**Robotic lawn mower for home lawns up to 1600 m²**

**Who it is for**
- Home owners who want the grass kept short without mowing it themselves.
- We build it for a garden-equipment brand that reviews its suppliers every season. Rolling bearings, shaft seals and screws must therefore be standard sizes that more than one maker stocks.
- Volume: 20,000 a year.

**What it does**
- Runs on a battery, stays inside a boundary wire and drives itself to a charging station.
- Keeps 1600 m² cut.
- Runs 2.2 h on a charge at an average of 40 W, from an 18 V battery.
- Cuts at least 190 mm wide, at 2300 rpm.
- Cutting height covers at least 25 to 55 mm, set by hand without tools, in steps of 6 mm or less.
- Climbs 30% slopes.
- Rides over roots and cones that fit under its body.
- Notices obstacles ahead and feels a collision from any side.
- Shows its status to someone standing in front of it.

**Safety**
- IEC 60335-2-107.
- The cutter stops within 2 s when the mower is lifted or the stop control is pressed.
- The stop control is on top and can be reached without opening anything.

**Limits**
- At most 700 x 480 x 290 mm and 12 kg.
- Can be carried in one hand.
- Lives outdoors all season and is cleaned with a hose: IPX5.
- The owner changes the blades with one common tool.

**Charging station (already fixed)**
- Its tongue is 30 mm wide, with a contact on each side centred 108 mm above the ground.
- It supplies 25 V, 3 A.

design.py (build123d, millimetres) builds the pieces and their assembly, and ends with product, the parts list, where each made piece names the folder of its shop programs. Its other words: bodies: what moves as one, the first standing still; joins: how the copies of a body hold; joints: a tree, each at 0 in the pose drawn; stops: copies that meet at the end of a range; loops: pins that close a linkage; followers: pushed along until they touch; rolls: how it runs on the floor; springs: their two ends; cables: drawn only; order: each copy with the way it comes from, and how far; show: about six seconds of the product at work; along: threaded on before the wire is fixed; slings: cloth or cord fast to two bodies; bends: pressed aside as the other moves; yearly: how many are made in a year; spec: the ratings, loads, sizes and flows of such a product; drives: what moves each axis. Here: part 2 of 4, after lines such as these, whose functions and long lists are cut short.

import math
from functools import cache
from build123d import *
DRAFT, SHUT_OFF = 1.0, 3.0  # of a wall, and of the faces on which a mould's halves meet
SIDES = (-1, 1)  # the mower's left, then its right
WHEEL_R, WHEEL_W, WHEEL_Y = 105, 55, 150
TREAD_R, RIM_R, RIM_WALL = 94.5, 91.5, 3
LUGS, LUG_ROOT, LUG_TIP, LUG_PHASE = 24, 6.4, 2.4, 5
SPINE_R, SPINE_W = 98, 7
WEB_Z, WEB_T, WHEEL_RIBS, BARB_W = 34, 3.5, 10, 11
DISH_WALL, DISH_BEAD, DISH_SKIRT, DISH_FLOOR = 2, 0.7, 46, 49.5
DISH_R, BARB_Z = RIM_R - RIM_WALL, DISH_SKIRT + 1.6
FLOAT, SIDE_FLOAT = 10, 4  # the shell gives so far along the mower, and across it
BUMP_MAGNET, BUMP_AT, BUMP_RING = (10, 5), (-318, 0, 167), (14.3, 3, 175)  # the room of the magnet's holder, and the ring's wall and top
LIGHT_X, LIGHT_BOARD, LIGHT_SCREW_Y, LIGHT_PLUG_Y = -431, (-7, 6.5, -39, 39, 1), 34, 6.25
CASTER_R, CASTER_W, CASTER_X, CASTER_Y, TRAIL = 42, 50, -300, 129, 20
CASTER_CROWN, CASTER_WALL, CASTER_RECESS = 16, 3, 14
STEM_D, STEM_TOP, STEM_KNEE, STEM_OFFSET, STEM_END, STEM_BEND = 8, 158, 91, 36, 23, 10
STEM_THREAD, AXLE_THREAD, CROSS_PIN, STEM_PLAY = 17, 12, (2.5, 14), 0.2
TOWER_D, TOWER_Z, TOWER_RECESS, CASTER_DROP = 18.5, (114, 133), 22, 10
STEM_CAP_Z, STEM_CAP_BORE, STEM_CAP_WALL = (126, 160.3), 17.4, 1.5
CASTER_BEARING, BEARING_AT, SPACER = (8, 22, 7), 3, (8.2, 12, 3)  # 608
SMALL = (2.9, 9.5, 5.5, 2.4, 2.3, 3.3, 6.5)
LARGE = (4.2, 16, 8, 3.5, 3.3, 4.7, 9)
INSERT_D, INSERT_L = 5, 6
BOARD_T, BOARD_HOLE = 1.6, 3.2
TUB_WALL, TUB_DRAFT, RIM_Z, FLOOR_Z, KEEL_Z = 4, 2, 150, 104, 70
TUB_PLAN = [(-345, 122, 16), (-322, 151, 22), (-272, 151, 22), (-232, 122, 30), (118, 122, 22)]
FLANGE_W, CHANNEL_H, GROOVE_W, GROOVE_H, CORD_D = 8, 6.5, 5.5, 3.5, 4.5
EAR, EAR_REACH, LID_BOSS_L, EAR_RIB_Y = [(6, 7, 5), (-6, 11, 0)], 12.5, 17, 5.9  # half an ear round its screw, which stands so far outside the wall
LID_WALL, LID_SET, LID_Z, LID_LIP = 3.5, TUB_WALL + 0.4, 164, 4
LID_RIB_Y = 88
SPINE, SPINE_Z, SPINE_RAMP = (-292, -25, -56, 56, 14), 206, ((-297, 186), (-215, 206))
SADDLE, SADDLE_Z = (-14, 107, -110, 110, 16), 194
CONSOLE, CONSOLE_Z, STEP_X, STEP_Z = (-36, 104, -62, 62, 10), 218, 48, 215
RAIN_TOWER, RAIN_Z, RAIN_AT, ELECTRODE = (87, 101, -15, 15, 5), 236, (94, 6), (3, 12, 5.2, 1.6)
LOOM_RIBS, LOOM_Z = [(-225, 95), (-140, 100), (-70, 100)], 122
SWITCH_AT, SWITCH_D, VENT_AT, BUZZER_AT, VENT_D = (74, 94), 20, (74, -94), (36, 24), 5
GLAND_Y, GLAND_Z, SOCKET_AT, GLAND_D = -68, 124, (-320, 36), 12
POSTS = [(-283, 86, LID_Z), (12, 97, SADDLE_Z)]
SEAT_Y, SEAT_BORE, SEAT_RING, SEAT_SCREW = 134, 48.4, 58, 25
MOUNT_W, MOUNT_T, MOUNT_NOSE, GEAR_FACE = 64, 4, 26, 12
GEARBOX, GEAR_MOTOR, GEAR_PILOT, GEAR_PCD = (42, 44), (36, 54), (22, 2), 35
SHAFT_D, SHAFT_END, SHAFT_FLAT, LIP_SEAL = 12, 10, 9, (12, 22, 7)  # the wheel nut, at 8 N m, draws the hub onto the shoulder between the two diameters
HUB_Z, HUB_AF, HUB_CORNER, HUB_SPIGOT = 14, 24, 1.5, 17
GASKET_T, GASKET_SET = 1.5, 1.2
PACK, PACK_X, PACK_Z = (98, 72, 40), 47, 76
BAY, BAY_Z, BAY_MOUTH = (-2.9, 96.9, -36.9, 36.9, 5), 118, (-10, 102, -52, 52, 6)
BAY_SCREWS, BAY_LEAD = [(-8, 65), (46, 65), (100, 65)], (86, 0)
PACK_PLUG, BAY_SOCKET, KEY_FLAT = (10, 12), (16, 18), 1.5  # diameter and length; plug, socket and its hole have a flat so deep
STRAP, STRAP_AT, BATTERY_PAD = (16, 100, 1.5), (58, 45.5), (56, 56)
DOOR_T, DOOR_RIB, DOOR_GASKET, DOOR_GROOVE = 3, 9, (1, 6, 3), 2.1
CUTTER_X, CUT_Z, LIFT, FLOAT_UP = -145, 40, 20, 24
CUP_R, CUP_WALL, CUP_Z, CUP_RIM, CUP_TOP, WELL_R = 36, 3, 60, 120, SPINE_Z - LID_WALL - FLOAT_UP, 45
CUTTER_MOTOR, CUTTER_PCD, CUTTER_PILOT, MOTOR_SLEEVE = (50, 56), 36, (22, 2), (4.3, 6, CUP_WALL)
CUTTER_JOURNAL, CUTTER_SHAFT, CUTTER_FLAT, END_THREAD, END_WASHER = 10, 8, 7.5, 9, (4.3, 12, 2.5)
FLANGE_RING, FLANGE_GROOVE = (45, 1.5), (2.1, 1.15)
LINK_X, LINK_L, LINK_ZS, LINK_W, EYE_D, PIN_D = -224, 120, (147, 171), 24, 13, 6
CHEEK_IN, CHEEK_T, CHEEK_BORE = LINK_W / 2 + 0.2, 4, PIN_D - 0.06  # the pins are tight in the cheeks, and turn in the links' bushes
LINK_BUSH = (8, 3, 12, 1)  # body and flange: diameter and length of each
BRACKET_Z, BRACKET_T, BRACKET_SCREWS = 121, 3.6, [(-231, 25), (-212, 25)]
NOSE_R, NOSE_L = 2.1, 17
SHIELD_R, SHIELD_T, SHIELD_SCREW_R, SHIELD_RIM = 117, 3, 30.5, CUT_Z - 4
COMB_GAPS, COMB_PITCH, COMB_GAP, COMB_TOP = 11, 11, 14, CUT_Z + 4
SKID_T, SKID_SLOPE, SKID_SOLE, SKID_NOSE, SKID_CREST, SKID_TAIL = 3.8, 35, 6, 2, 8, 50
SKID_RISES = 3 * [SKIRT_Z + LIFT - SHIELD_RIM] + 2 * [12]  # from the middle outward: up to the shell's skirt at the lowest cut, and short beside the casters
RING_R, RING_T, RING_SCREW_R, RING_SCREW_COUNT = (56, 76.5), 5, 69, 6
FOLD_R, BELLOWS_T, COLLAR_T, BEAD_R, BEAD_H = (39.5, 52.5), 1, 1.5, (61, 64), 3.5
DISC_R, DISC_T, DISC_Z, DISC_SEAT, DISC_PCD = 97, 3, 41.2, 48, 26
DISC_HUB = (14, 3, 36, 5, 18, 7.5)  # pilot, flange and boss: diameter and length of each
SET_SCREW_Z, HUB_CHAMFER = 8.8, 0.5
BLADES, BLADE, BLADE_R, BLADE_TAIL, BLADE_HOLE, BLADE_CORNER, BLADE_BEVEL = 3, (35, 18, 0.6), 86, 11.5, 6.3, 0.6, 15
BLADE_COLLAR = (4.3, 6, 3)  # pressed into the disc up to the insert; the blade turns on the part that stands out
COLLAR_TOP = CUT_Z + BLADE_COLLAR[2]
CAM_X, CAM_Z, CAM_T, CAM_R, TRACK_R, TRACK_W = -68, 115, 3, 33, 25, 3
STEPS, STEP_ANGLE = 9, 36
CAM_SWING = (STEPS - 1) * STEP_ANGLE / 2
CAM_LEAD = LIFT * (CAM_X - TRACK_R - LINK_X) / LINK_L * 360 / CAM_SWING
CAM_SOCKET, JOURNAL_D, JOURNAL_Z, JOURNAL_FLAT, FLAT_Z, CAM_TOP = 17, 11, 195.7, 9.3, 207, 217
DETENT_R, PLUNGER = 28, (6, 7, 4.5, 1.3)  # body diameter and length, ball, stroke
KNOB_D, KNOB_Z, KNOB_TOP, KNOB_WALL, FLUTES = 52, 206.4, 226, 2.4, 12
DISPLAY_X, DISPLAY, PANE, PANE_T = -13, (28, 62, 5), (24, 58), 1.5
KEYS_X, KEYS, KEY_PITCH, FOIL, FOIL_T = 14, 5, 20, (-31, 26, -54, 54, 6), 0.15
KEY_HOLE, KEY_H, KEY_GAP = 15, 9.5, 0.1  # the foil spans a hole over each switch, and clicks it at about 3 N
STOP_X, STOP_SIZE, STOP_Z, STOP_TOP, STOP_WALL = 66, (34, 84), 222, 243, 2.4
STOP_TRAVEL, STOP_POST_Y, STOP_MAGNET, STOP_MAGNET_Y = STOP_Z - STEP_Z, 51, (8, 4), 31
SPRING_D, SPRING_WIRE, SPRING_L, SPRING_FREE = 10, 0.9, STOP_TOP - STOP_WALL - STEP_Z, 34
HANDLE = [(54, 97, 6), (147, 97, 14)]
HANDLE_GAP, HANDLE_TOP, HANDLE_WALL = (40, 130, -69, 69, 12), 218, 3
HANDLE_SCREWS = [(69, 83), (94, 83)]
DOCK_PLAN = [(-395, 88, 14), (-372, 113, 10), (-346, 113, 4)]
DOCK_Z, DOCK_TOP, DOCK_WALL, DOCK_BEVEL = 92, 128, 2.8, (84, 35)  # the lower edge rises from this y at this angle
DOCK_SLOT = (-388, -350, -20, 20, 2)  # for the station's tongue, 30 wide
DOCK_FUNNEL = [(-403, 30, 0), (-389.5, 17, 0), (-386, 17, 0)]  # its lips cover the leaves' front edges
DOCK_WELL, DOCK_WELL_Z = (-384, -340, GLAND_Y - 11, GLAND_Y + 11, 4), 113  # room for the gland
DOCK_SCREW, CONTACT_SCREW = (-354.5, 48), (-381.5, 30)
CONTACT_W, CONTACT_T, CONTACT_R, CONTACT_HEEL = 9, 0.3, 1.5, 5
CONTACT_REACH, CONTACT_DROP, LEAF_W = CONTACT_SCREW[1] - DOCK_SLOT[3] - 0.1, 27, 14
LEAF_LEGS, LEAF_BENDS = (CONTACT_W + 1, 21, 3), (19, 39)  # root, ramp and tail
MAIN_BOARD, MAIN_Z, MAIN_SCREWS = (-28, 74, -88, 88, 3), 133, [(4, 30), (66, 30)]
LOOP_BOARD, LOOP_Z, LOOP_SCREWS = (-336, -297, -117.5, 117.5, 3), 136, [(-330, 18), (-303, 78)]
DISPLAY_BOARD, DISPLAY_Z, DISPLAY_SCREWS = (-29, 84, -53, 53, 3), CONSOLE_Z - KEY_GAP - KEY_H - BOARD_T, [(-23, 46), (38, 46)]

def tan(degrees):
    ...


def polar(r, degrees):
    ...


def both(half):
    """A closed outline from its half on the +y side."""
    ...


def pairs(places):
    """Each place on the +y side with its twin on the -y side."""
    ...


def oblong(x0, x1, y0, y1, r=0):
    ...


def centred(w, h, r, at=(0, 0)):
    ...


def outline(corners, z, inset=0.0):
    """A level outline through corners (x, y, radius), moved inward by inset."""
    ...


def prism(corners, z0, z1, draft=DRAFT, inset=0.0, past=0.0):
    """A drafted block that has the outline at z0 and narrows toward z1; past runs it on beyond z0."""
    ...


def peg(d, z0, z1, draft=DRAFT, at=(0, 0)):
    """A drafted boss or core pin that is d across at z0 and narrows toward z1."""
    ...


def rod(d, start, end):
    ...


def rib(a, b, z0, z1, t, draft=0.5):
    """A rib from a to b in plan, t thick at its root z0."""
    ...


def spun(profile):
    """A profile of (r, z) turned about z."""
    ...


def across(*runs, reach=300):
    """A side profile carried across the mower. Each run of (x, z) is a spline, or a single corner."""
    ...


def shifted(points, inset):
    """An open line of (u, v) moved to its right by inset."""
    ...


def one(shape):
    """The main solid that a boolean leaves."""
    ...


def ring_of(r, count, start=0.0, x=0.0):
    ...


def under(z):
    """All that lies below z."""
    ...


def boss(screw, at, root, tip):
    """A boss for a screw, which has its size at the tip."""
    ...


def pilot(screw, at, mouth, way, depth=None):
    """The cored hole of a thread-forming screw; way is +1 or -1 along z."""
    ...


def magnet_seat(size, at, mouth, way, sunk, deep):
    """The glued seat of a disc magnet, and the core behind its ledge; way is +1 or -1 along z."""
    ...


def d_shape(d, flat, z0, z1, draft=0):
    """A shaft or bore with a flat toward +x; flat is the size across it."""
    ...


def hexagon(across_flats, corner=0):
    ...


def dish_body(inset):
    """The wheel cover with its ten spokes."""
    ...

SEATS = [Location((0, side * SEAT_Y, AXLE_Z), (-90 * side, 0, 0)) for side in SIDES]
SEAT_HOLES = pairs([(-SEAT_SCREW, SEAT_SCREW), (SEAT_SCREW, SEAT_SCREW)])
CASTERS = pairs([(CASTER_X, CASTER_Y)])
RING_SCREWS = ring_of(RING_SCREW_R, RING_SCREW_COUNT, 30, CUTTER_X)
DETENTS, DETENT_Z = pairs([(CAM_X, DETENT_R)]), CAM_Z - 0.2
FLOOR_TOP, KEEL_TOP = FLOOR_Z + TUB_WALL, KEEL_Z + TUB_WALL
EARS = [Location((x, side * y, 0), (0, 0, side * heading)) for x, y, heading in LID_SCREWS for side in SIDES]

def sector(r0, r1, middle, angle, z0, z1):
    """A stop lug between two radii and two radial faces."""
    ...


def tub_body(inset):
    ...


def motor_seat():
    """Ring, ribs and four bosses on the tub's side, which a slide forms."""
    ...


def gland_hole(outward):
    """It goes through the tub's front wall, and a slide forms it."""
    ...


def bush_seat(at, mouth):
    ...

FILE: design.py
@cache
def make_tub():
    plan = both(TUB_PLAN)
    with BuildPart() as tub:
        add(tub_body(0))
        add([seat * motor_seat() for seat in SEATS])
        add(Solid.make_loft([outline(plan, z, inset) for z, inset in ((RIM_Z, -FLANGE_W), (RIM_Z - CHANNEL_H, 0.2 - FLANGE_W), (RIM_Z - CHANNEL_H - 0.6, 1))], ruled=True))
        add(tub_body(TUB_WALL), mode=Mode.SUBTRACT)
        # Bosses outside the seal, for the lid and the docking block: each grows out of the flange, and a gusset ties it to the wall
        lug = peg(LARGE[6] + 1.4, RIM_Z, RIM_Z - LID_BOSS_L).fuse(
            prism(both(EAR), RIM_Z, RIM_Z - TUB_WALL), rib((-EAR_REACH - 2.5, 0), (-3, 0), RIM_Z - 1, RIM_Z - LID_BOSS_L + 1, 3.2),
        )
        add([ear * lug for ear in EARS])
        add([boss(LARGE, at, RIM_Z, DOCK_TOP) for at in pairs([DOCK_SCREW])])
        add([rib((x + 3, y), (TUB_PLAN[0][0] + 2.5, y), RIM_Z - 1, DOCK_TOP + 1, 3.2) for x, y in pairs([DOCK_SCREW])])
        add(prism(plan, RIM_Z, RIM_Z - GROOVE_H, DRAFT, -GROOVE_W) - prism(plan, RIM_Z, RIM_Z - GROOVE_H, -DRAFT), mode=Mode.SUBTRACT)
        # Caster towers with gussets
        for x, y in CASTERS:
            add(peg(TOWER_D, TOWER_Z[0] + 1, TOWER_Z[1], DRAFT, (x, y)))
            add([rib((x + a, y + b), (x + 2.8 * a, y + 2.8 * b), FLOOR_TOP - 1, STEM_CAP_Z[0], 2.6) for a, b in ring_of(6.5, 3, math.copysign(30, y))])
            add(peg(TOWER_RECESS, FLOOR_Z, TOWER_Z[0], TUB_DRAFT, (x, y)), mode=Mode.SUBTRACT)
        # Cutter well, with the bosses of the bellows ring and the link bracket
        add(peg(2 * WELL_R + 6, FLOOR_TOP - 1, FLOOR_TOP + 2.4, DRAFT, (CUTTER_X, 0)))
        add([boss(LARGE, at, FLOOR_TOP - 1, FLOOR_Z + 16) for at in RING_SCREWS])
        add([boss(LARGE, at, FLOOR_TOP - 1, BRACKET_Z) for at in pairs(BRACKET_SCREWS)])
        # The cam's peg, stop and detents
        add([peg(CAM_SOCKET + 3.5, FLOOR_TOP - 1, CAM_Z, DRAFT, (CAM_X, 0)), peg(CAM_SOCKET - 0.3, CAM_Z, CAM_Z + 7, DRAFT, (CAM_X, 0))])
        add(peg(CAM_SOCKET - 5, CAM_Z + 7, FLOOR_TOP, DRAFT, (CAM_X, 0)), mode=Mode.SUBTRACT)
        add(Pos(CAM_X, 0) * sector(15, 20, 180, 180 - CAM_SWING - 0.4, FLOOR_TOP - 1, CAM_Z - 0.6))
        add([peg(PLUNGER[0] + 5, FLOOR_TOP - 1, DETENT_Z, DRAFT, at) for at in DETENTS])
        add([peg(PLUNGER[0] + 0.2, CAM_Z, DETENT_Z - PLUNGER[1], 0.5, at) for at in DETENTS], mode=Mode.SUBTRACT)
        # Bosses and ribs under the boards
        add([boss(SMALL, at, BAY_Z + 1, MAIN_Z) for at in pairs(MAIN_SCREWS)])
        add([rib((28, y), (60, y), KEEL_TOP - 1, MAIN_Z, 2.8) for y in (-73, 73)])
        add([rib((-24, y - 5), (-24, y + 5), KEEL_TOP - 1, MAIN_Z, 2.8) for y in (-73, 73)])
        add([peg(8.2, FLOOR_TOP - 1, LOOP_Z, 1.5, at) for at in pairs(LOOP_SCREWS)])
        # Floor ribs, notched for the looms
        for x, y in pairs(LOOM_RIBS):
            add(rib((x, math.copysign(78, y)), (x, math.copysign(119, y)), FLOOR_TOP - 1, LOOM_Z, 2.6))
            add(prism(oblong(x - 3, x + 3, y - 7, y + 7), LOOM_Z, FLOOR_TOP + 4), mode=Mode.SUBTRACT)
        add([rib((-290, y), (-46, y), FLOOR_TOP - 1, FLOOR_TOP + 7, 2.6) for y in (-79, 79)])
        # Battery bay: bosses for the door's inserts and the strap
        add([peg(2 * INSERT_D + 0.6, KEEL_TOP - 1, KEEL_Z + INSERT_L + 4, DRAFT, at) for at in pairs(BAY_SCREWS)])
        add([boss(SMALL, at, PACK_Z + 1, PACK_Z + 12) for at in pairs([STRAP_AT])])
        holes = [peg(INSERT_D - 0.1, KEEL_Z, KEEL_Z + INSERT_L + 1.5, 0, at) for at in pairs(BAY_SCREWS)]
        holes += [pilot(SMALL, at, PACK_Z, 1, 9.5) for at in pairs([STRAP_AT])]
        holes += [pilot(SMALL, at, MAIN_Z, -1, 11) for at in pairs(MAIN_SCREWS)]
        holes += [hole for at in pairs(LOOP_SCREWS) for hole in (pilot(SMALL, at, LOOP_Z, -1, 10), peg(4.4, FLOOR_Z, LOOP_Z - 12.5, DRAFT, at))]
        holes += [ear * pilot(LARGE, (0, 0), RIM_Z, -1, 14) for ear in EARS]
        holes += [pilot(LARGE, at, DOCK_TOP, 1, 16.5) for at in pairs([DOCK_SCREW])]
        holes += [pilot(LARGE, at, BRACKET_Z, -1, 13.4) for at in pairs(BRACKET_SCREWS)]
        holes += [pilot(LARGE, at, FLOOR_Z, 1, 13) for at in RING_SCREWS]
        holes += [seat * pilot(LARGE, at, 0, -1, 13) for seat in SEATS for at in SEAT_HOLES]
        holes += [seat * peg(SEAT_BORE + 0.2, 0, -20, 0.5) for seat in SEATS]
        holes += [bush_seat(at, z) for at in CASTERS for z in TOWER_Z]
        holes += [peg(2 * WELL_R, FLOOR_Z, FLOOR_TOP + 3, -DRAFT, (CUTTER_X, 0)), gland_hole(2)]
        holes += [Pos(*BAY_LEAD) * d_shape(BAY_SOCKET[0] + 0.2, BAY_SOCKET[0] + 0.2 - KEY_FLAT, BAY_Z, BAY_Z + 5, -DRAFT)]
        holes += [peg(SWITCH_D + 0.2, KEEL_Z, KEEL_TOP, -DRAFT, SWITCH_AT), peg(VENT_D, KEEL_Z, KEEL_TOP, -DRAFT, VENT_AT)]
        add(holes, mode=Mode.SUBTRACT)
    return one(tub.part)


def stem_cap_inside():
    """The (r, z) of the cap's bore, from its mouth to the middle of its roof."""
    (low, high), r = STEM_CAP_Z, STEM_CAP_BORE / 2
    return [(r + 0.5, low), (r, low + 1), (r - (high - low) * tan(0.5), high - STEM_CAP_WALL), (0, high - STEM_CAP_WALL)]


def make_stem_cap():
    """It is stretched over a caster tower, and keeps out the water that creeps up the stem."""
    (low, high), r = STEM_CAP_Z, STEM_CAP_BORE / 2 + STEM_CAP_WALL
    with BuildPart() as cap:
        with BuildSketch(Plane.XZ) as section:
            Polygon(*stem_cap_inside(), (0, high), (r - (high - low) * tan(0.5), high), (r, low), align=None)
            fillet(section.vertices().group_by(Axis.Y)[-1].sort_by(Axis.X)[-1], STEM_CAP_WALL)
        revolve(axis=Axis.Z)
    return cap.part


@cache
def make_lid_seal():
    path = outline(both(TUB_PLAN), 0, -GROOVE_W / 2)
    with BuildPart() as seal:
        with BuildSketch(Plane(path @ 0, z_dir=path % 0)):
            Circle(CORD_D / 2)
        sweep(path=path)
    return seal.part


@cache
def lid_body(inset):
    (x0, z0), (x1, z1) = SPINE_RAMP
    ramp = Plane((x0, 0, z0 - inset * 1.03), z_dir=(z0 - z1, 0, x1 - x0))
    with BuildPart() as lid:
        add(prism(both(TUB_PLAN), RIM_Z, LID_Z - inset, TUB_DRAFT, LID_SET + inset, past=inset))
        add(one(prism(oblong(*SPINE), LID_Z - 8, SPINE_Z - inset, TUB_DRAFT, inset).split(ramp, Keep.BOTTOM)))
        add(prism(oblong(*SADDLE), LID_Z - 8, SADDLE_Z - inset, TUB_DRAFT, inset))
        add(prism(oblong(*CONSOLE), LID_Z - 8, CONSOLE_Z - inset, DRAFT, inset))
        add(prism(oblong(STEP_X, CONSOLE[1] + 5, -70, 70), STEP_Z - inset, CONSOLE_Z + 1, -TUB_DRAFT, -inset), mode=Mode.SUBTRACT)
        add(prism(oblong(*RAIN_TOWER), CONSOLE_Z - 8, RAIN_Z - inset, TUB_DRAFT, inset))
    return one(lid.part)


KEY_PLACES = [(KEYS_X, (k - (KEYS - 1) / 2) * KEY_PITCH) for k in range(KEYS)]
STOP_POSTS = pairs([(STOP_X, STOP_POST_Y)])


@cache
def make_lid():
    plan, roof = both(TUB_PLAN), CONSOLE_Z - LID_WALL
    with BuildPart() as lid:
        add(lid_body(0))
        add(prism(plan, RIM_Z, RIM_Z + LID_WALL, TUB_DRAFT, -FLANGE_W))
        # An ear for each screw, with a gusset on either side of its head
        slope = Plane((-EAR_REACH - LID_SET, 0, LID_Z - 1.5), z_dir=(0.4, 0, 1))
        gussets = [one(rib((-EAR_REACH - LID_SET - 1.5, y), (2, y), RIM_Z + 1, LID_Z - 1, 2.4).split(slope, Keep.BOTTOM)) for y in (-EAR_RIB_Y, EAR_RIB_Y)]
        lug = prism(both(EAR), RIM_Z, RIM_Z + LID_WALL, TUB_DRAFT).fuse(*gussets)
        add([ear * lug for ear in EARS])
        add(lid_body(LID_WALL), mode=Mode.SUBTRACT)
        # The lip that locates it in the tub
        add(prism(plan, RIM_Z, RIM_Z - LID_LIP, 3, LID_SET) - prism(plan, RIM_Z, RIM_Z - LID_LIP, -3, LID_SET + 2.4))
        # Ribs under the flat deck on each side of the spine
        webs = [((x, SPINE[3] + 1), (x, TUB_PLAN[-1][1] - LID_SET - 2.5)) for x, _ in LOOM_RIBS] + [((LOOM_RIBS[0][0], LID_RIB_Y), (LOOM_RIBS[-1][0], LID_RIB_Y))]
        add([rib((a[0], side * a[1]), (b[0], side * b[1]), LID_Z - 1, RIM_Z + 1, 2.4) for a, b in webs for side in SIDES])
        # Bosses for the shell's posts, the handle and the display board
        hung = [*pairs(POSTS), *[(x, y, SADDLE_Z) for x, y in pairs(HANDLE_SCREWS)]]
        add([boss(LARGE, (x, y), z - 1, z - 18) for x, y, z in hung])
        add([boss(SMALL, at, roof + 1, DISPLAY_Z + BOARD_T) for at in pairs(DISPLAY_SCREWS)])
        # The cam's collar and the knob's ticks
        add(peg(JOURNAL_D + 8, SPINE_Z - 1, JOURNAL_Z + 0.3, DRAFT, (CAM_X, 0)))
        ticks = [[(CAM_X + polar(r, a)[0], polar(r, a)[1]) for r in (KNOB_D / 2 + 2, KNOB_D / 2 + 7)] for a in range(int(180 - CAM_SWING), int(181 + CAM_SWING), STEP_ANGLE)]
        add([rib(a, b, SPINE_Z, SPINE_Z - 0.5, 1.2, 10) for a, b in ticks], mode=Mode.SUBTRACT)
        # A ring round the shell's magnet holder ends its float; a notch drains it
        (bx, by, _), (holder, wall, top) = BUMP_AT, BUMP_RING
        room = centred(holder + 2 * FLOAT, holder + 2 * SIDE_FLOAT, 10, (bx, by))
        fence = prism(room, LID_Z - 1, top, DRAFT, -wall) - prism(room, top, LID_Z - 1)
        add(fence - rib((bx, by), (bx, by - 2 * holder), top, LID_Z - 1, 2.4, DRAFT))
        # Guides of the stop key. The sleeve is wider across the mower, so that a key pressed at one end rocks and doesn't jam
        add([peg(6.2, STEP_Z - 1, STOP_Z + 3, 0.5, at) for at in STOP_POSTS])
        add(peg(SPRING_D + 10.8, STEP_Z - 1, STOP_Z + 11, 0.5, (STOP_X, 0)))
        add(prism(centred(SPRING_D + 5.2, SPRING_D + 6.8, 7, (STOP_X, 0)), STOP_Z + 11, STEP_Z, 0.5), mode=Mode.SUBTRACT)
        holes = [ear * peg(LARGE[5] + 0.3, RIM_Z, RIM_Z + LID_WALL, 0) for ear in EARS]
        holes += [pilot(LARGE, (x, y), z, -1, 14.5) for x, y, z in hung]
        holes += [pilot(SMALL, at, DISPLAY_Z + BOARD_T, 1, 8.4) for at in pairs(DISPLAY_SCREWS)]
        holes += [pilot(SMALL, at, STOP_Z + 3, -1, 10) for at in STOP_POSTS]
        holes += [peg(JOURNAL_D + 0.3, SPINE_Z, JOURNAL_Z, 0, (CAM_X, 0)), peg(JOURNAL_D + 3.3, SPINE_Z, SPINE_Z - 2.6, 0, (CAM_X, 0))]
        holes += [peg(GLAND_D + 0.2, LID_Z, LID_Z - 4, 0, SOCKET_AT)]
        holes += [peg(ELECTRODE[0] + 0.1, RAIN_Z, RAIN_Z - 4, 0, at) for at in pairs([RAIN_AT])]
        holes += [peg(KEY_HOLE, CONSOLE_Z, roof - 1, DRAFT, at) for at in KEY_PLACES] + [peg(VENT_D, CONSOLE_Z, roof - 1, DRAFT, BUZZER_AT)]
        pane = oblong(DISPLAY_X - PANE[0] / 2, DISPLAY_X + PANE[0] / 2, -PANE[1] / 2, PANE[1] / 2, 2)
        holes += [prism(pane, CONSOLE_Z, CONSOLE_Z - PANE_T, DRAFT, -0.25), prism(pane, CONSOLE_Z, roof - 1, DRAFT, 2.5)]
        add(holes, mode=Mode.SUBTRACT)
    return one(lid.part)


def handle_body(inset):
    bar = prism(both(HANDLE), SADDLE_Z, HANDLE_TOP - inset, TUB_DRAFT, inset, past=inset) - prism(oblong(*HANDLE_GAP), SADDLE_Z - 5, HANDLE_TOP + 1, -TUB_DRAFT, -inset)
    bar = one(bar).chamfer(3.5 - 0.6 * inset, None, one(bar).faces().sort_by(Axis.Z)[-1].edges())
    return one(bar.cut(*[peg(LARGE[2] + 1.5 + 1.7 * inset, SADDLE_Z + HANDLE_WALL - inset * 2, HANDLE_TOP + 1, -DRAFT, at) for at in pairs(HANDLE_SCREWS)]))


@cache
def make_handle():
    with BuildPart() as handle:
        add(handle_body(0))
        add(handle_body(HANDLE_WALL), mode=Mode.SUBTRACT)
        grip = HANDLE_GAP[1] + 1.5, HANDLE[1][0] - 1.5
        add([rib((grip[0], y), (grip[1], y), HANDLE_TOP - 4, SADDLE_Z + 2, 2) for y in (-45, -15, 15, 45)])
        add([rib((grip[0] + 2, y), (grip[1] - 2, y), HANDLE_TOP - 2, HANDLE_TOP - 4, 2, 0) for y in (-45, -15, 15, 45)])
        with Locations(*[(x, y, HANDLE_TOP) for x, y in pairs(HANDLE_SCREWS)]):
            Hole(LARGE[5] / 2)
    return one(handle.part)


def dock_bevels():
    """What is cut from the docking block's lower edge at each end."""
    y, angle = DOCK_BEVEL
    end = prism(oblong(-420, -320, y - 10, y + 40), DOCK_Z - 5, DOCK_TOP, 0)
    wedge = one(end.split(Plane((0, y, DOCK_Z), z_dir=(0, -tan(angle), 1)), Keep.BOTTOM))
    return [wedge, wedge.mirror(Plane.XZ)]


def dock_body(inset):
    floor = DOCK_Z + DOCK_WALL - inset * 2
    rooms = [prism(plan, floor, DOCK_TOP + 1, -DRAFT, -inset) for plan in (oblong(*DOCK_SLOT), both(DOCK_FUNNEL))]
    rooms.append(prism(oblong(*DOCK_WELL), DOCK_WELL_Z - inset, DOCK_TOP + 1, -DRAFT, -inset))
    return Compound(prism(both(DOCK_PLAN), DOCK_Z, DOCK_TOP - inset, DRAFT, inset, past=inset).cut(*rooms).solids())


@cache
def make_docking_block():
    with BuildPart() as block:
        add(dock_body(0))
        add(dock_body(DOCK_WALL), mode=Mode.SUBTRACT)
        add(dock_bevels(), mode=Mode.SUBTRACT)
        add(prism(oblong(*DOCK_SLOT), DOCK_TOP - 2, DOCK_TOP + 0.1, -40), mode=Mode.SUBTRACT)  # room for the contacts' knees
        add([boss(SMALL, at, DOCK_TOP - 1, DOCK_TOP - 12) for at in pairs([CONTACT_SCREW])])
        add([pilot(SMALL, at, DOCK_TOP, -1, 10) for at in pairs([CONTACT_SCREW])], mode=Mode.SUBTRACT)
        # Fences that keep the contacts from turning
        add([rib((x + dx, y - 5), (x + dx, y + 5), DOCK_TOP - 1, DOCK_TOP + 1.5, 1.6) for x, y in pairs([CONTACT_SCREW]) for dx in (-CONTACT_W / 2 - 1, CONTACT_W / 2 + 1)])
        with Locations(*[(x, y, DOCK_TOP) for x, y in pairs([DOCK_SCREW])]):
            Hole(LARGE[5] / 2)
    return one(block.part)


@cache
def make_left_charging_contact():
    """Its foot lies on z = 0 round the screw's hole, and its leg is sprung against the slot's wall. The leaf trails from the leg, and ramps into the way of the station's tongue, which bends it by 2.3 mm."""
    r, wall = CONTACT_R + CONTACT_T / 2, CONTACT_REACH + CONTACT_T / 2
    with BuildPart() as contact:
        with BuildSketch(Plane.YZ):
            with BuildLine():
                foot = Line((-CONTACT_HEEL, CONTACT_T / 2), (wall - r, CONTACT_T / 2))
                knee = JernArc(foot @ 1, foot % 1, r, -90)
                Line(knee @ 1, (wall, LEAF_W - CONTACT_DROP))
            trace(line_width=CONTACT_T)
        extrude(amount=CONTACT_W / 2, both=True)
        with BuildSketch(Plane.XY.offset(-CONTACT_DROP)):
            with BuildLine():
                root = PolarLine((-CONTACT_W / 2, wall), LEAF_LEGS[0], 0)
                rise = JernArc(root @ 1, root % 1, r, LEAF_BENDS[0])
                ramp = PolarLine(rise @ 1, LEAF_LEGS[1], LEAF_BENDS[0])
                crest = JernArc(ramp @ 1, ramp % 1, r, -LEAF_BENDS[1])
                PolarLine(crest @ 1, LEAF_LEGS[2], LEAF_BENDS[0] - LEAF_BENDS[1])
            trace(line_width=CONTACT_T)
        extrude(amount=LEAF_W, dir=(0, 0, 1))
        Cylinder(SMALL[5] / 2, 4, mode=Mode.SUBTRACT)
    return one(contact.part)


def make_right_charging_contact():
    with BuildPart() as contact:
        add(make_left_charging_contact().mirror(Plane.XZ))
    return one(contact.part)


@cache
def make_battery_door():
    mouth, (gap, wide, _), z = oblong(*BAY_MOUTH), DOOR_GASKET, KEEL_Z - DOOR_T
    with BuildPart() as door:
        add(prism(mouth, KEEL_Z, z - 1.5, TUB_DRAFT, -gap - wide - 3))
        add(prism(mouth, z - 2.5, z, TUB_DRAFT, 2), mode=Mode.SUBTRACT)
        add([prism(oblong(x - 6, x + 6, y - 6, y + 6, 4), KEEL_Z, z, TUB_DRAFT) for x, y in pairs(BAY_SCREWS)])
        # A lip in the bay's mouth, and a rib under each side that has no screws
        add(prism(mouth, KEEL_Z, KEEL_Z + 4, 3, 0.3) - prism(mouth, KEEL_Z, KEEL_Z + 4, -1, 2.5))
        add([rib((x, BAY_MOUTH[2] - 4), (x, BAY_MOUTH[3] + 4), z - 1, z - DOOR_RIB, 2.6, DRAFT) for x in (BAY_MOUTH[0] - 2, BAY_MOUTH[1] + 2)])
        add(prism(mouth, KEEL_Z, KEEL_Z - DOOR_GROOVE, DRAFT, -gap - wide - 0.7) - prism(mouth, KEEL_Z, KEEL_Z - DOOR_GROOVE, -DRAFT, -gap + 0.7), mode=Mode.SUBTRACT)
        add([peg(8.6, z, z - 2, -DRAFT, at) for at in pairs(BAY_SCREWS)], mode=Mode.SUBTRACT)
        with Locations(*[(x, y, KEEL_Z) for x, y in pairs(BAY_SCREWS)]):
            Hole(2.35)
    return one(door.part)


def flat_piece(thickness, edge, *cutouts):
    """A piece cut from sheet: its edge and cut-outs are wires on z = 0."""
    with BuildPart() as piece:
        extrude(Face(edge, list(cutouts)), thickness, dir=(0, 0, 1))
    return piece.part


def circle_at(d, at=(0, 0)):
    return Wire.make_circle(d / 2, Plane((at[0], at[1], 0)))


def make_door_gasket():
    gap, wide, thick = DOOR_GASKET
    return flat_piece(thick, outline(oblong(*BAY_MOUTH), 0, -gap - wide), outline(oblong(*BAY_MOUTH), 0, -gap))


def make_battery_strap():
    return flat_piece(STRAP[2], outline(centred(*STRAP[:2], 3), 0), *[circle_at(SMALL[5], at) for at in pairs([(0, STRAP_AT[1])])])


def make_battery_pad():
    return flat_piece(3, outline(centred(*BATTERY_PAD, 3), 0))


def make_motor_gasket():
    return flat_piece(GASKET_T, circle_at(SEAT_RING), circle_at(SEAT_BORE + 0.6))


def make_keypad_foil():
    return flat_piece(FOIL_T, outline(oblong(*FOIL), 0), outline(centred(PANE[0] - 5, PANE[1] - 5, 2, (DISPLAY_X, 0)), 0))


def make_display_window():
    return flat_piece(PANE_T, outline(centred(*PANE, 2), 0))


def bare_board(plan, screws):
    return flat_piece(BOARD_T, outline(oblong(*plan), 0), *[circle_at(BOARD_HOLE, at) for at in screws])


def make_main_board():
    return bare_board(MAIN_BOARD, pairs(MAIN_SCREWS))


def make_loop_board():
    return bare_board(LOOP_BOARD, pairs(LOOP_SCREWS))


def make_display_board():
    return bare_board(DISPLAY_BOARD, pairs(DISPLAY_SCREWS))


def make_light_board():
    return bare_board(LIGHT_BOARD, pairs([(0, LIGHT_SCREW_Y)]))


def stop_key_body(inset):
    cap = prism(centred(*STOP_SIZE, 8), STOP_Z, STOP_TOP - inset, TUB_DRAFT, inset, past=inset)
    return cap.fillet(4 - inset, cap.faces().sort_by(Axis.Z)[-1].edges())


@cache
def make_stop_key():
    roof = STOP_TOP - STOP_WALL
    with BuildPart() as key:
        add(stop_key_body(0))
        add(prism(centred(12, 2 * STOP_POST_Y + 12, 5), STOP_Z, STOP_Z + 3, TUB_DRAFT))
        add(stop_key_body(STOP_WALL), mode=Mode.SUBTRACT)
        add(peg(SPRING_D + 4.8, roof + 1, STOP_Z + 0.5, 0.5))
        add(peg(SPRING_D + 1.3, STOP_Z, roof, 0.5), mode=Mode.SUBTRACT)
        for at in pairs([(0, STOP_MAGNET_Y)]):
            add(peg(STOP_MAGNET[0] + 3.6, roof + 1, STOP_Z, 0.5, at))
            add(magnet_seat(STOP_MAGNET, at, STOP_Z, 1, 0.1, roof - STOP_Z), mode=Mode.SUBTRACT)
        with Locations(*[(0, y, STOP_Z + 3) for y in (-STOP_POST_Y, STOP_POST_Y)]):
            Hole(3.45)
    return one(key.part)


def make_stop_spring():
    with BuildPart() as spring:
        with BuildSketch():
            Circle(SPRING_D / 2)
            Circle(SPRING_D / 2 - SPRING_WIRE, mode=Mode.SUBTRACT)
        extrude(amount=SPRING_L)
    return spring.part


def headed_pin(d, length, head, high):
    """The (r, z) outline of a cold-headed pin whose head stands on z = 0."""
    return [(0, -length), (d / 2 - 0.4, -length), (d / 2, -length + 0.7), (d / 2, 0), (head / 2, 0), (head / 2, high - 0.5), (head / 2 - 0.5, high), (0, high)]


def make_rain_electrode():
    with BuildPart() as electrode:
        with BuildSketch(Plane.XZ):
            Polygon(*headed_pin(*ELECTRODE), align=None)
        revolve(axis=Axis.Z)
    return electrode.part


# ---- Wheels and casters


@cache
def make_motor_mount():
    with BuildPart() as mount:
        add(prism(centred(MOUNT_W, MOUNT_W, 7), 0, MOUNT_T, TUB_DRAFT))
        with BuildSketch(Plane.XZ):
            gear, seal = GEARBOX[0] / 2 + 0.3, LIP_SEAL[1] / 2 - 0.03
            nose = [(seal + 2.6, GEAR_FACE + 3), (seal + 2.4, MOUNT_NOSE), (seal + 0.5, MOUNT_NOSE), (seal, MOUNT_NOSE - 0.8), (seal, MOUNT_NOSE - LIP_SEAL[2] - 0.8), (SHAFT_D / 2 + 1, MOUNT_NOSE - LIP_SEAL[2] - 0.8)]
            pilot_bore = [(SHAFT_D / 2 + 1, GEAR_FACE + GEAR_PILOT[1] + 0.4), (GEAR_PILOT[0] / 2 + 0.05, GEAR_FACE + GEAR_PILOT[1] + 0.4), (GEAR_PILOT[0] / 2 + 0.05, GEAR_FACE)]
            Polygon((gear + 0.3, -5), (SEAT_BORE / 2 - 0.8, -5), (SEAT_BORE / 2 - 0.2, -4), (SEAT_BORE / 2 - 0.1, 0), (gear + 3.6, 0), (gear + 3.2, GEAR_FACE + 3), *nose, *pilot_bore, (gear, GEAR_FACE), align=None)
        add(peg(2 * gear + 1, -1, MOUNT_T + 1, 0), mode=Mode.SUBTRACT)
        revolve(axis=Axis.Z)
        add([rib(a, b, MOUNT_T - 1, GEAR_FACE, 2.4, DRAFT) for a, b in zip(ring_of(23, 4), ring_of(31, 4))])
        add([peg(LARGE[5], 0, MOUNT_T, -DRAFT, at) for at in SEAT_HOLES], mode=Mode.SUBTRACT)
        add([peg(3.4, GEAR_FACE, GEAR_FACE + 3, 0, at) for at in ring_of(GEAR_PCD / 2, 4, 45)], mode=Mode.SUBTRACT)
    return one(mount.part)


def hub_bore(z0, z1):
    return d_shape(SHAFT_END + 0.1, SHAFT_FLAT + 0.1, z0, z1)


@cache
def make_wheel_hub():
    with BuildPart() as hub:
        add(prism(hexagon(HUB_AF, HUB_CORNER), HUB_Z, WEB_Z, 0))
        add(peg(HUB_SPIGOT, WEB_Z, WEB_Z + WEB_T, 0))
        add(hub_bore(HUB_Z, WEB_Z + WEB_T), mode=Mode.SUBTRACT)
    return one(hub.part)


def rim_outline():
    """The (r, z) of the rim's outside, which has its draft from the middle of the tread."""
    return [(RIM_R - WHEEL_W / 2 * tan(0.5), 0), (RIM_R, WHEEL_W / 2), (RIM_R - WHEEL_W / 2 * tan(0.5), WHEEL_W)]


def round_the_rim(profile, wide, draft=0.0):
    """Short arcs of an (r, z) profile, one between each two of the wheel's ribs; wide is their width at the web."""
    arc = one(spun(profile) & prism(oblong(DISH_R - 10, DISH_R + 10, -wide / 2, wide / 2), WEB_Z - 2, WHEEL_W, draft))
    return [Rot(0, 0, 30 + (k + 0.5) * 360 / WHEEL_RIBS) * arc for k in range(WHEEL_RIBS)]


def barb_windows(beyond=0.0):
    """The room under each barb, down through the web."""
    low, high = WEB_Z - 1, BARB_Z + beyond / 5
    return round_the_rim([(DISH_R - 4, low), (DISH_R + 0.3 + beyond, low), (DISH_R + 0.15 + beyond, high), (DISH_R - 3.2, high)], BARB_W + 3, SHUT_OFF)


@cache
def make_wheel_core():
    web_top = WEB_Z + WEB_T
    with BuildPart() as core:
        with BuildSketch(Plane.XZ):
            Polygon(*rim_outline(), (DISH_R + 0.16, WHEEL_W), (DISH_R, web_top), (HUB_SPIGOT / 2 + 0.1, web_top), (HUB_SPIGOT / 2 + 0.1, WEB_Z), (DISH_R + 0.35, WEB_Z), (DISH_R + 0.67, 0), align=None)
        revolve(axis=Axis.Z)
        add(prism(hexagon(HUB_AF + 7, 4), WEB_Z, HUB_Z, 0.5))
        add([rib(a, b, WEB_Z, HUB_Z + 2, 2.4) for a, b in zip(ring_of(HUB_AF / 2 + 2.5, WHEEL_RIBS, 30), ring_of(RIM_R - 1.5, WHEEL_RIBS, 30))])
        add(prism(hexagon(HUB_AF + 0.15, 1.2), WEB_Z, HUB_Z, -0.5), mode=Mode.SUBTRACT)
        # Barbs that hold the wheel cover, each over a window in the web, and the ledges on which it seats
        add(barb_windows(), mode=Mode.SUBTRACT)
        add(round_the_rim([(DISH_R + 1, BARB_Z + 3.4), (DISH_R + 0.1, BARB_Z + 3.4), (DISH_R - DISH_BEAD, BARB_Z + 1.2), (DISH_R - DISH_BEAD, BARB_Z), (DISH_R + 1, BARB_Z)], BARB_W))
        add([rib(a, b, web_top, DISH_SKIRT, 2.4) for a, b in zip(ring_of(DISH_R - 5, WHEEL_RIBS, 30), ring_of(RIM_R - 1.5, WHEEL_RIBS, 30))])
    return one(core.part)


@cache
def make_tyre():
    middle = WHEEL_W / 2
    lugs = []
    for way in SIDES:
        sections = []
        for r, thick, end in ((TREAD_R - 1, LUG_ROOT, middle - 0.1), (SPINE_R + 0.7, 0.55 * LUG_ROOT, middle - 0.8), (WHEEL_R, LUG_TIP, middle - 2.4)):
            corners = [(r, -thick / 2, 0), (r, thick / 2, 0), (r - 0.3, thick / 2 - 0.3, way * end), (r - 0.3, 0.3 - thick / 2, way * end)]
            sections.append(Wire.make_polygon([(x, y, middle + z) for x, y, z in corners]))
        lug = Solid.make_loft(sections, ruled=True)
        lugs += [Rot(0, 0, (k + (way < 0) / 2) * 360 / LUGS) * lug for k in range(LUGS)]
    with BuildPart() as tyre:
        with BuildSketch(Plane.XZ):
            spine = [(TREAD_R + 0.4, middle + SPINE_W / 2), (SPINE_R - 0.1, middle + SPINE_W / 2 - 0.6), (SPINE_R, middle), (SPINE_R - 0.1, middle - SPINE_W / 2 + 0.6), (TREAD_R + 0.4, middle - SPINE_W / 2)]
            Polygon(*rim_outline(), (TREAD_R, WHEEL_W), *spine, (TREAD_R, 0), align=None)
        revolve(axis=Axis.Z)
        add(lugs)
    return one(tyre.part)


@cache
def make_wheel_cover():
    with BuildPart() as cover:
        add(dish_body(0))
        add(dish_body(DISH_WALL), mode=Mode.SUBTRACT)
    return one(cover.part)


STEM_PATH = [(0, 0, STEM_TOP), (0, 0, STEM_KNEE), (0, STEM_OFFSET, STEM_KNEE), (TRAIL, STEM_OFFSET, CASTER_R), (TRAIL, -STEM_END, CASTER_R)]
BEARING_END = BEARING_AT + CASTER_BEARING[2]
STEM_PIN_Z = TOWER_Z[0] - 2.6 - CROSS_PIN[0] / 2
AXLE_PIN_Y = BEARING_END + SPACER[2] + CROSS_PIN[0] / 2


@cache
def make_caster_stem():
    with BuildPart() as stem:
        with BuildLine():
            points = [Vector(*p) for p in STEM_PATH]
            start = points[0]
            for before, corner, after in zip(points, points[1:], points[2:]):
                entry = corner + (before - corner).normalized() * STEM_BEND
                Line(start, entry)
                start = corner + (after - corner).normalized() * STEM_BEND
                TangentArc(entry, start, tangent=corner - before)
            Line(start, points[-1])
        with BuildSketch(Plane.XY.offset(STEM_TOP)):
            Circle(STEM_D / 2)
        sweep()
        add([rod(CROSS_PIN[0], (0, -9, STEM_PIN_Z), (0, 9, STEM_PIN_Z)), rod(CROSS_PIN[0], axle_pin_at(-9), axle_pin_at(9))], mode=Mode.SUBTRACT)
    return one(stem.part)


def axle_pin_at(along):
    """A point on the axle's cross pin, which lies parallel to the stem's sloping leg."""
    return Vector(TRAIL, AXLE_PIN_Y, CASTER_R) + (Vector(*STEM_PATH[2]) - Vector(*STEM_PATH[3])).normalized() * along


def caster_body(inset):
    side, bore = CASTER_W / 2 - inset, CASTER_BEARING[1] / 2 + 0.01
    with BuildPart() as half:
        with BuildSketch(Plane.XZ) as section:
            hub = [(CASTER_RECESS + inset + 0.2, side), (CASTER_RECESS + inset - 0.1, BEARING_END + 1 - inset), (bore + 0.5 + inset, BEARING_END + 1 - inset), (bore + inset * 1.1, BEARING_END - inset)]
            foot = [(bore + inset, -inset)] if inset else [(bore - 0.065, BEARING_AT), (bore - 2, BEARING_AT), (bore - 2.1, 0)]
            Polygon((CASTER_R - inset, -inset), (CASTER_R - 1.5 - inset, side), *hub, *foot, align=None)
            fillet(section.vertices().group_by(Axis.Y)[-1].sort_by(Axis.X)[-1], CASTER_CROWN - inset)
        revolve(axis=Axis.Z)
    return half.part

@cache
def make_caster_half():
    """Two like halves are welded rim to rim; each has two pins and two holes that set them to each other."""
    places = ring_of(CASTER_R - 7, 4, 45)
    with BuildPart() as half:
        add(caster_body(0))
        add(caster_body(CASTER_WALL), mode=Mode.SUBTRACT)
        webs = [rib(a, b, CASTER_W / 2, 0, 2.2) for a, b in zip(ring_of(13, 4, 45), ring_of(CASTER_R, 4, 45))]
        add([one(shape & caster_body(CASTER_WALL / 2)) for shape in webs + [peg(6.2 if k % 2 else 4.2, CASTER_W / 2, 0, 0.5, at) for k, at in enumerate(places)]])
        add([peg(2.9, 0, -3, DRAFT, at) for at in places[::2]])
        add([peg(3.1, 0, 17, 0.5, at) for at in places[1::2]], mode=Mode.SUBTRACT)
    return one(half.part)


def make_caster_cap():
    """A soft cap with a bead, which is squeezed into the wheel's recess."""
    top, r = CASTER_W / 2, CASTER_RECESS + 0.2
    with BuildPart() as cap:
        with BuildSketch(Plane.XZ):
            Polygon((7.8, top), (r - 0.6, top), (r, top - 0.6), (r, top - 3.5), (r + 0.35, top - 4.5), (r + 0.35, top - 5.5), (r - 0.6, top - 8), (r - 1.7, top - 8), (r - 1.9, top - 1.8), (7.8, top - 1.8), align=None)
        revolve(axis=Axis.Z)
    return cap.part


# ---- Cutter, its links and the height cam

CUP_PIN_X, CHEEK_FOOT = LINK_X + LINK_L - CUTTER_X, LINK_ZS[0] - EYE_D / 2 - 1.5
CHEEK_END = Plane((CUP_PIN_X + EYE_D / 2, 0, LINK_ZS[0]), z_dir=(1, 0, -tan(SHUT_OFF)))
SHIELD_SCREWS = ring_of(SHIELD_SCREW_R, 4)
MOTOR_SCREWS = ring_of(CUTTER_PCD / 2, 4, 45)
DISC_SCREWS = ring_of(DISC_PCD / 2, 3, 60)
BLADE_PIVOTS = ring_of(BLADE_R, BLADES)
EYE_END = LINK_W / 2 - LINK_BUSH[3]


def pin_bores(x):
    return [rod(CHEEK_BORE, (x, -20, z), (x, 20, z)) for z in LINK_ZS]


def cup_cuts():
    """The rim is low at the front, where the links pass over it, and rises at the rear to a slot between two cheeks."""
    slope = across(*[[p] for p in ((-70, CUP_RIM), (-25, CUP_RIM), (20, CUP_TOP + 1), (-70, CUP_TOP + 1))])
    return [slope, prism(oblong(20, 55, -CHEEK_IN, CHEEK_IN), CUP_TOP, CHEEK_FOOT, 0.5, -0.35)]


@cache
def make_cutter_cup():
    floor, middle = CUP_Z + CUP_WALL, CHEEK_IN + (CHEEK_T - 1) / 2
    with BuildPart() as cup:
        add(peg(2 * CUP_R, CUP_Z, CUP_TOP, -0.75))
        add([one(rib((CUP_PIN_X + EYE_D, y), (CUP_R - 7, y), CUP_TOP, CHEEK_FOOT, CHEEK_T + 1).split(CHEEK_END, Keep.BOTTOM)) for y in (-middle, middle)])
        add(peg(2 * (CUP_R - CUP_WALL), floor, CUP_TOP, -0.75), mode=Mode.SUBTRACT)
        add(cup_cuts(), mode=Mode.SUBTRACT)
        add([peg(SMALL[6] + 0.6, floor - 1, floor + 8, DRAFT, at) for at in SHIELD_SCREWS])
        add([pilot(SMALL, at, CUP_Z, 1, 8) for at in SHIELD_SCREWS], mode=Mode.SUBTRACT)
        add([peg(MOTOR_SLEEVE[1] + 0.1, CUP_Z, floor, 0, at) for at in MOTOR_SCREWS] + [peg(CUTTER_PILOT[0] + 0.15, CUP_Z, floor, 0)], mode=Mode.SUBTRACT)
        add(pin_bores(CUP_PIN_X), mode=Mode.SUBTRACT)
        # Groove for the O-ring under the motor's flange
        inner, (wide, deep) = FLANGE_RING[0] / 2 - 0.2, FLANGE_GROOVE
        add(spun([(inner - 0.03, floor), (inner, floor - deep), (inner + wide, floor - deep), (inner + wide + 0.03, floor)]), mode=Mode.SUBTRACT)
    return one(cup.part)


@cache
def make_link_bracket():
    top, middle, front = LINK_ZS[1] + EYE_D / 2 + 2, CHEEK_IN + CHEEK_T / 2, LINK_X - 13
    with BuildPart() as bracket:
        add(prism(oblong(front - 1, BRACKET_SCREWS[1][0] + 7, -32, 32, 4), BRACKET_Z, BRACKET_Z + BRACKET_T, TUB_DRAFT))
        cheeks = [rib((front, y), (BRACKET_SCREWS[1][0] + 5, y), BRACKET_Z + BRACKET_T, top, CHEEK_T) for y in (-middle, middle)]
        slope = Plane((LINK_X + EYE_D / 2 + 1, 0, top), z_dir=(5, 0, 1))
        add([one(cheek.split(slope, Keep.BOTTOM)) for cheek in cheeks])
        add(rib((front + 2.4, -middle), (front + 2.4, middle), BRACKET_Z + BRACKET_T, top - 1, 3.4))
        add([peg(LARGE[5], BRACKET_Z, BRACKET_Z + BRACKET_T, -DRAFT, at) for at in pairs(BRACKET_SCREWS)], mode=Mode.SUBTRACT)
        add(pin_bores(LINK_X), mode=Mode.SUBTRACT)
    return one(bracket.part)


@cache
def make_cutter_link():
    """An I section between two eyes, whose pins run along its z in a bush at each end. The lower link's nose lies on the cam."""
    seat, deep = LINK_BUSH[0], LINK_BUSH[1] + 0.2  # a seat has the bush's size at its mouth, and grips by its draft
    with BuildPart() as link:
        for way in SIDES:
            add([peg(EYE_D, 0, way * EYE_END, DRAFT, (x, 0)) for x in (0, LINK_L)])
            add([rib((4, y), (LINK_L - 4, y), 0, way * (EYE_END - 1), 2.6, DRAFT) for y in (-3.9, 3.9)])
        add(prism(oblong(4, LINK_L - 4, -3.9, 3.9), -1.3, 1.3, 0))
        with BuildSketch(Plane.YZ.offset(LINK_L)):
            with Locations((1.8, 0)):
                SlotCenterToCenter(3.6, 2 * NOSE_R)
        extrude(amount=NOSE_L)
        for way in SIDES:
            add([peg(PIN_D + 1, 0, way * EYE_END, -DRAFT, (x, 0)) for x in (0, LINK_L)], mode=Mode.SUBTRACT)
            add([peg(seat, way * EYE_END, way * (EYE_END - deep), 0.5, (x, 0)) for x in (0, LINK_L)], mode=Mode.SUBTRACT)
    return one(link.part)


PIN_HEAD, CLIP, CLIP_GROOVE = (10, 2.2), (5, 11, 0.7), 0.8
PIN_GRIP = 2 * (CHEEK_IN + CHEEK_T) + 0.1
PIN_L = PIN_GRIP + 3.5


def make_link_pin():
    with BuildPart() as pin:
        with BuildSketch(Plane.XZ):
            Polygon(*headed_pin(PIN_D, PIN_L, *PIN_HEAD), align=None)
            with Locations((CLIP[0] / 2, -PIN_GRIP)):
                Rectangle(2, CLIP_GROOVE, align=(Align.MIN, Align.MAX), mode=Mode.SUBTRACT)
        revolve(axis=Axis.Z)
    return pin.part


def track_body(inner, outer, start, sweep_angle):
    """A wall under the cam's helix, which rises anticlockwise and meets the lower link's nose at 180 degrees."""
    slope = math.atan(CAM_LEAD / (2 * math.pi * inner))
    z = LINK_ZS[0] - NOSE_R / math.cos(slope) + (start - 180) * CAM_LEAD / 360
    lean, deep = 56 * tan(0.5), 56
    section = Face(Wire.make_polygon([(inner, 0, z), (outer, 0, z), (outer + lean, 0, z - deep), (inner - lean, 0, z - deep)]))
    helix = Edge.make_helix(CAM_LEAD, CAM_LEAD * sweep_angle / 360, TRACK_R, (0, 0, z))
    return Rot(0, 0, start) * Solid.sweep(section, helix, is_frenet=True)


def cam_core(grow):
    return peg(CAM_SOCKET + grow, CAM_Z, JOURNAL_Z - 3 + grow / 2, DRAFT)


@cache
def make_height_cam():
    start = 180 - CAM_SWING - 12
    with BuildPart() as cam:
        add(track_body(TRACK_R - TRACK_W / 2, TRACK_R + TRACK_W / 2, start, 2 * CAM_SWING + 26))
        add(under(CAM_Z + 1), mode=Mode.SUBTRACT)
        top = Pos(*polar(TRACK_R, -start), CAM_Z) * Rot(0, 0, -start) * Rot(DRAFT, 0, 0)
        add(top * prism(oblong(-6, 6, 0, 6), 2, 60, 0), mode=Mode.SUBTRACT)
        add(peg(2 * CAM_R, CAM_Z, CAM_Z + CAM_T, TUB_DRAFT))
        add(peg(CAM_SOCKET + 5.4, CAM_Z, JOURNAL_Z))
        add([peg(JOURNAL_D + 0.12, JOURNAL_Z, FLAT_Z, 0.5), d_shape(JOURNAL_D - 0.15, JOURNAL_FLAT, FLAT_Z, CAM_TOP, 0.5)])
        add([cam_core(0), peg(5, JOURNAL_Z - 4, JOURNAL_Z + 3)], mode=Mode.SUBTRACT)
        add(pilot(LARGE, (0, 0), CAM_TOP, -1, 15.5), mode=Mode.SUBTRACT)
        add(sector(15, 20, 0, 180 - CAM_SWING - 0.4, CAM_Z, CAM_Z - 3))
        # Dimples all round, two of which take the balls at each height
        dimple = spun([(0, CAM_Z + 1.3), (1, CAM_Z + 1.3), (2.6, CAM_Z - 0.3), (0, CAM_Z - 0.3)])
        add([Pos(*polar(DETENT_R, a)) * dimple for a in range(90, 450, STEP_ANGLE)], mode=Mode.SUBTRACT)
    return one(cam.part)


def knob_body(inset):
    drum = prism([(*polar(KNOB_D / 2 + (1.5 if k % 2 else -2.5), k * 180 / FLUTES + 180 / FLUTES), 4) for k in range(2 * FLUTES)], KNOB_Z, KNOB_TOP - inset, DRAFT, inset, past=inset)
    return one(drum - peg(LARGE[2] + 1.5 + 2 * inset, CAM_TOP + 3 - inset, KNOB_TOP + 1, -DRAFT))


@cache
def make_height_knob():
    with BuildPart() as knob:
        add(knob_body(0))
        add(knob_body(KNOB_WALL), mode=Mode.SUBTRACT)
        add(one(peg(JOURNAL_D + 5, KNOB_TOP - 1, KNOB_Z, 0.5) & knob_body(KNOB_WALL / 2)))
        add([peg(JOURNAL_D + 0.15, KNOB_Z, FLAT_Z + 0.3, 0.5), d_shape(JOURNAL_D, JOURNAL_FLAT + 0.15, FLAT_Z, CAM_TOP, 0.5), peg(LARGE[5], CAM_TOP, CAM_TOP + 4, 0)], mode=Mode.SUBTRACT)
        add(rib((-9, 0), (3 - KNOB_D / 2, 0), KNOB_TOP, KNOB_TOP - 0.6, 1.6, 10), mode=Mode.SUBTRACT)  # pointer
    return one(knob.part)


def bellows_inside():
    """The (r, z) of the bellows' inner skin, from the collar on the cup up to the flange."""
    low, high = CUP_Z + 9, FLOOR_Z - 3
    folds = [(FOLD_R[k % 2], low + (high - low) * k / 5) for k in range(1, 6)]
    return [(CUP_R - 0.1, CUP_Z + 1.5), (CUP_R - 0.1, low), *folds, (FOLD_R[1], FLOOR_Z)]


@cache
def make_bellows():
    """Thin folds, so that the cutter's weight draws them out; the bead on the flange seals against the tub."""
    inside, (b0, b1), collar = bellows_inside(), BEAD_R, CUP_R + COLLAR_T
    folds = shifted(inside[1:], BELLOWS_T)[1:-1]
    bead = [(folds[-1][0], FLOOR_Z - BELLOWS_T), (b0, FLOOR_Z - BELLOWS_T), (b0 + 0.4, FLOOR_Z - BEAD_H), (b1 - 0.4, FLOOR_Z - BEAD_H), (b1, FLOOR_Z)]
    with BuildPart() as bellows:
        with BuildSketch(Plane.XZ):
            Polygon(*inside, *bead[::-1], *folds[::-1], (collar, inside[1][1] - 0.5), (collar, inside[0][1]), align=None)
        revolve(axis=Axis.Z)
    return bellows.part


def make_bellows_ring():
    (r0, r1), (b0, b1) = RING_R, BEAD_R
    low, flange, groove = FLOOR_Z - RING_T, FLOOR_Z - BELLOWS_T, FLOOR_Z - 0.8 * BEAD_H
    with BuildPart() as ring:
        with BuildSketch(Plane.XZ):
            rim = [(r1 - 2.8, low), (r1 - 2.7, low - 4), (r1 - 0.2, low - 4), (r1, FLOOR_Z)]
            Polygon((r0 + 0.2, low), *rim, (b1 + 0.8, FLOOR_Z), (b1 + 0.6, groove), (b0 - 0.4, groove), (b0 - 0.5, flange), (r0, flange), align=None)
        revolve(axis=Axis.Z)
        add([peg(LARGE[5], FLOOR_Z, low, DRAFT, (x - CUTTER_X, y)) for x, y in RING_SCREWS], mode=Mode.SUBTRACT)
    return one(ring.part)


def shield_line(inset):
    return shifted([(24, CUP_Z), (SHIELD_R - 16, CUP_Z), (SHIELD_R - 3, CUP_Z - 6), (SHIELD_R, SHIELD_RIM)], inset)


def comb_gaps():
    """They let the grass reach the blades upright at the front."""
    gap = prism(oblong(SHIELD_R - 9, SHIELD_R + 1, -COMB_GAP / 2, COMB_GAP / 2), SHIELD_RIM, COMB_TOP, 8, past=1)
    return [Rot(0, 0, 180 + (k - (COMB_GAPS - 1) / 2) * COMB_PITCH) * gap for k in range(COMB_GAPS)]


def fin(profile, y, t, draft):
    """A wall along the mower at y, from its side profile of (x, z). It is t thick along the profile's first edge, and narrows upward."""
    (x0, z0), (x1, z1) = profile[:2]
    halves = [t / 2 - (z - z0 - (x - x0) * (z1 - z0) / (x1 - x0)) * tan(draft) for x, z in profile]
    return Solid.make_loft([Wire.make_polygon([(x, y + side * half, z) for (x, z), half in zip(profile, halves)]) for side in SIDES], ruled=True)


def skids():
    """Side profile and y of the skid on each tooth of the comb. Its first edge is the ramp that lifts the cutter over an obstacle; its tail is a rib on the roof."""
    wall, found = shield_line(SHIELD_T / 2)[1:], []
    for k, rise in enumerate(SKID_RISES):
        y = polar(SHIELD_R, (k + 0.5) * COMB_PITCH)[1]
        root = [(-math.sqrt(r**2 - y**2), z) for r, z in wall]
        (shoulder, roof), foot, top = root[0], root[-1][0], SHIELD_RIM + rise
        heel = foot - SKID_SOLE
        tip = heel - rise / tan(SKID_SLOPE)
        back = [(tip + SKID_NOSE / 2, top + SKID_NOSE), (shoulder, CUP_Z + SKID_CREST), (shoulder + SKID_TAIL, roof)]
        found += [([(heel, SHIELD_RIM), (tip, top), *back, *root[:-1], (foot, SHIELD_RIM)], side * y) for side in SIDES]
    return found


@cache
def make_blade_shield():
    """Its rim reaches 4 below the blades."""
    with BuildPart() as shield:
        with BuildSketch(Plane.XZ):
            inner = shield_line(SHIELD_T)
            Polygon(*shield_line(0), (inner[-1][0], SHIELD_RIM), *inner[-2::-1], align=None)
        revolve(axis=Axis.Z)
        add([fin(profile, y, SKID_T, DRAFT) for profile, y in skids()])
        add(comb_gaps(), mode=Mode.SUBTRACT)
        add([rib(a, b, CUP_Z - 1, CUP_Z + 3, 1.8, DRAFT) for a, b in zip(ring_of(CUP_R + 6, 12, 15), ring_of(SHIELD_R - 17, 12, 15))])
        with Locations(*[(x, y, CUP_Z) for x, y in SHIELD_SCREWS]):
            Hole(SMALL[5] / 2)
    return one(shield.part)


def disc_line(inset):
    return shifted([(DISC_HUB[0] / 2 + 0.05, DISC_SEAT), (30, DISC_SEAT), (55, DISC_Z + DISC_T), (DISC_R - 4, DISC_Z + DISC_T), (DISC_R - 3, DISC_SEAT + 1)], inset)


@cache
def make_cutting_disc():
    with BuildPart() as disc:
        with BuildSketch(Plane.XZ):
            lower = disc_line(DISC_T)
            Polygon(*disc_line(0), (lower[-1][0], DISC_SEAT + 1), *lower[-2::-1], align=None)
        revolve(axis=Axis.Z)
        add([rib(a, b, DISC_Z + DISC_T - 0.5, DISC_SEAT - 0.3, 2, DRAFT) for a, b in zip(ring_of(46, 6), ring_of(DISC_R - 2.5, 6))])
        add([peg(2 * INSERT_D + 1, DISC_Z + 1, COLLAR_TOP + INSERT_L + 3.6, DRAFT, at) for at in BLADE_PIVOTS])
        bores = ((BLADE_COLLAR[1] - 0.06, COLLAR_TOP), (INSERT_D - 0.1, COLLAR_TOP + INSERT_L + 1.2))
        add([peg(d, DISC_Z, top, 0, at) for at in BLADE_PIVOTS for d, top in bores], mode=Mode.SUBTRACT)
        with Locations(*[(x, y, DISC_SEAT) for x, y in DISC_SCREWS]):
            Hole(2.25)
    return one(disc.part)


@cache
def make_disc_hub():
    """z = 0 is the flange's face against the disc."""
    pilot_d, pilot_l, flange_d, flange_t, boss_d, boss_l = DISC_HUB
    with BuildPart() as hub:
        with BuildSketch(Plane.XZ) as section:
            Polygon((CUTTER_SHAFT / 2, -pilot_l), (pilot_d / 2, -pilot_l), (pilot_d / 2, 0), (flange_d / 2, 0), (flange_d / 2, flange_t), (boss_d / 2, flange_t), (boss_d / 2, flange_t + boss_l), (CUTTER_SHAFT / 2, flange_t + boss_l), align=None)
            chamfer([v for v in section.vertices() if (round(2 * v.X), round(v.Y)) not in ((pilot_d, 0), (boss_d, flange_t))], HUB_CHAMFER)
        revolve(axis=Axis.Z)
        with Locations(*[(x, y, flange_t) for x, y in DISC_SCREWS]):
            Hole(2)  # M4
        add(rod(4, (0, 0, SET_SCREW_Z), (boss_d, 0, SET_SCREW_Z)), mode=Mode.SUBTRACT)  # M4
    return one(hub.part)


@cache
def make_blade():
    length, width, thick = BLADE
    with BuildPart() as blade:
        with BuildSketch():
            with Locations((length / 2 - BLADE_TAIL, 0)):
                RectangleRounded(length, width, BLADE_CORNER)
            Circle(BLADE_HOLE / 2, mode=Mode.SUBTRACT)
        extrude(amount=thick)
        for side in SIDES:  # both long edges cut, so that the disc may turn either way
            split(bisect_by=Plane((0, side * width / 2, 0), z_dir=(0, side * tan(BLADE_BEVEL), 1)), keep=Keep.BOTTOM)
    return one(blade.part)




def turned_part(*profile):
    with BuildPart() as part:
        with BuildSketch(Plane.XZ):
            Polygon(*profile, align=None)
        revolve(axis=Axis.Z)
    return part.part


def ring_part(bore, outside, high, z=0.0):
    return turned_part((bore / 2, z), (outside / 2, z), (outside / 2, z + high), (bore / 2, z + high))


def flanged_bush(bore, d, long, flange, high):
    """z = 0 is the flange's underside."""
    return turned_part((bore / 2, -long), (d / 2 - 0.3, -long), (d / 2, 0.8 - long), (d / 2, 0), (flange / 2, 0), (flange / 2, high), (bore / 2, high))


def flanged_sleeve(bore, d, long, flange, high):
    """It stands on z = 0, with its flange on top."""
    return turned_part((bore / 2, 0), (d / 2, 0), (d / 2, long), (flange / 2, long), (flange / 2, long + high), (bore / 2, long + high))
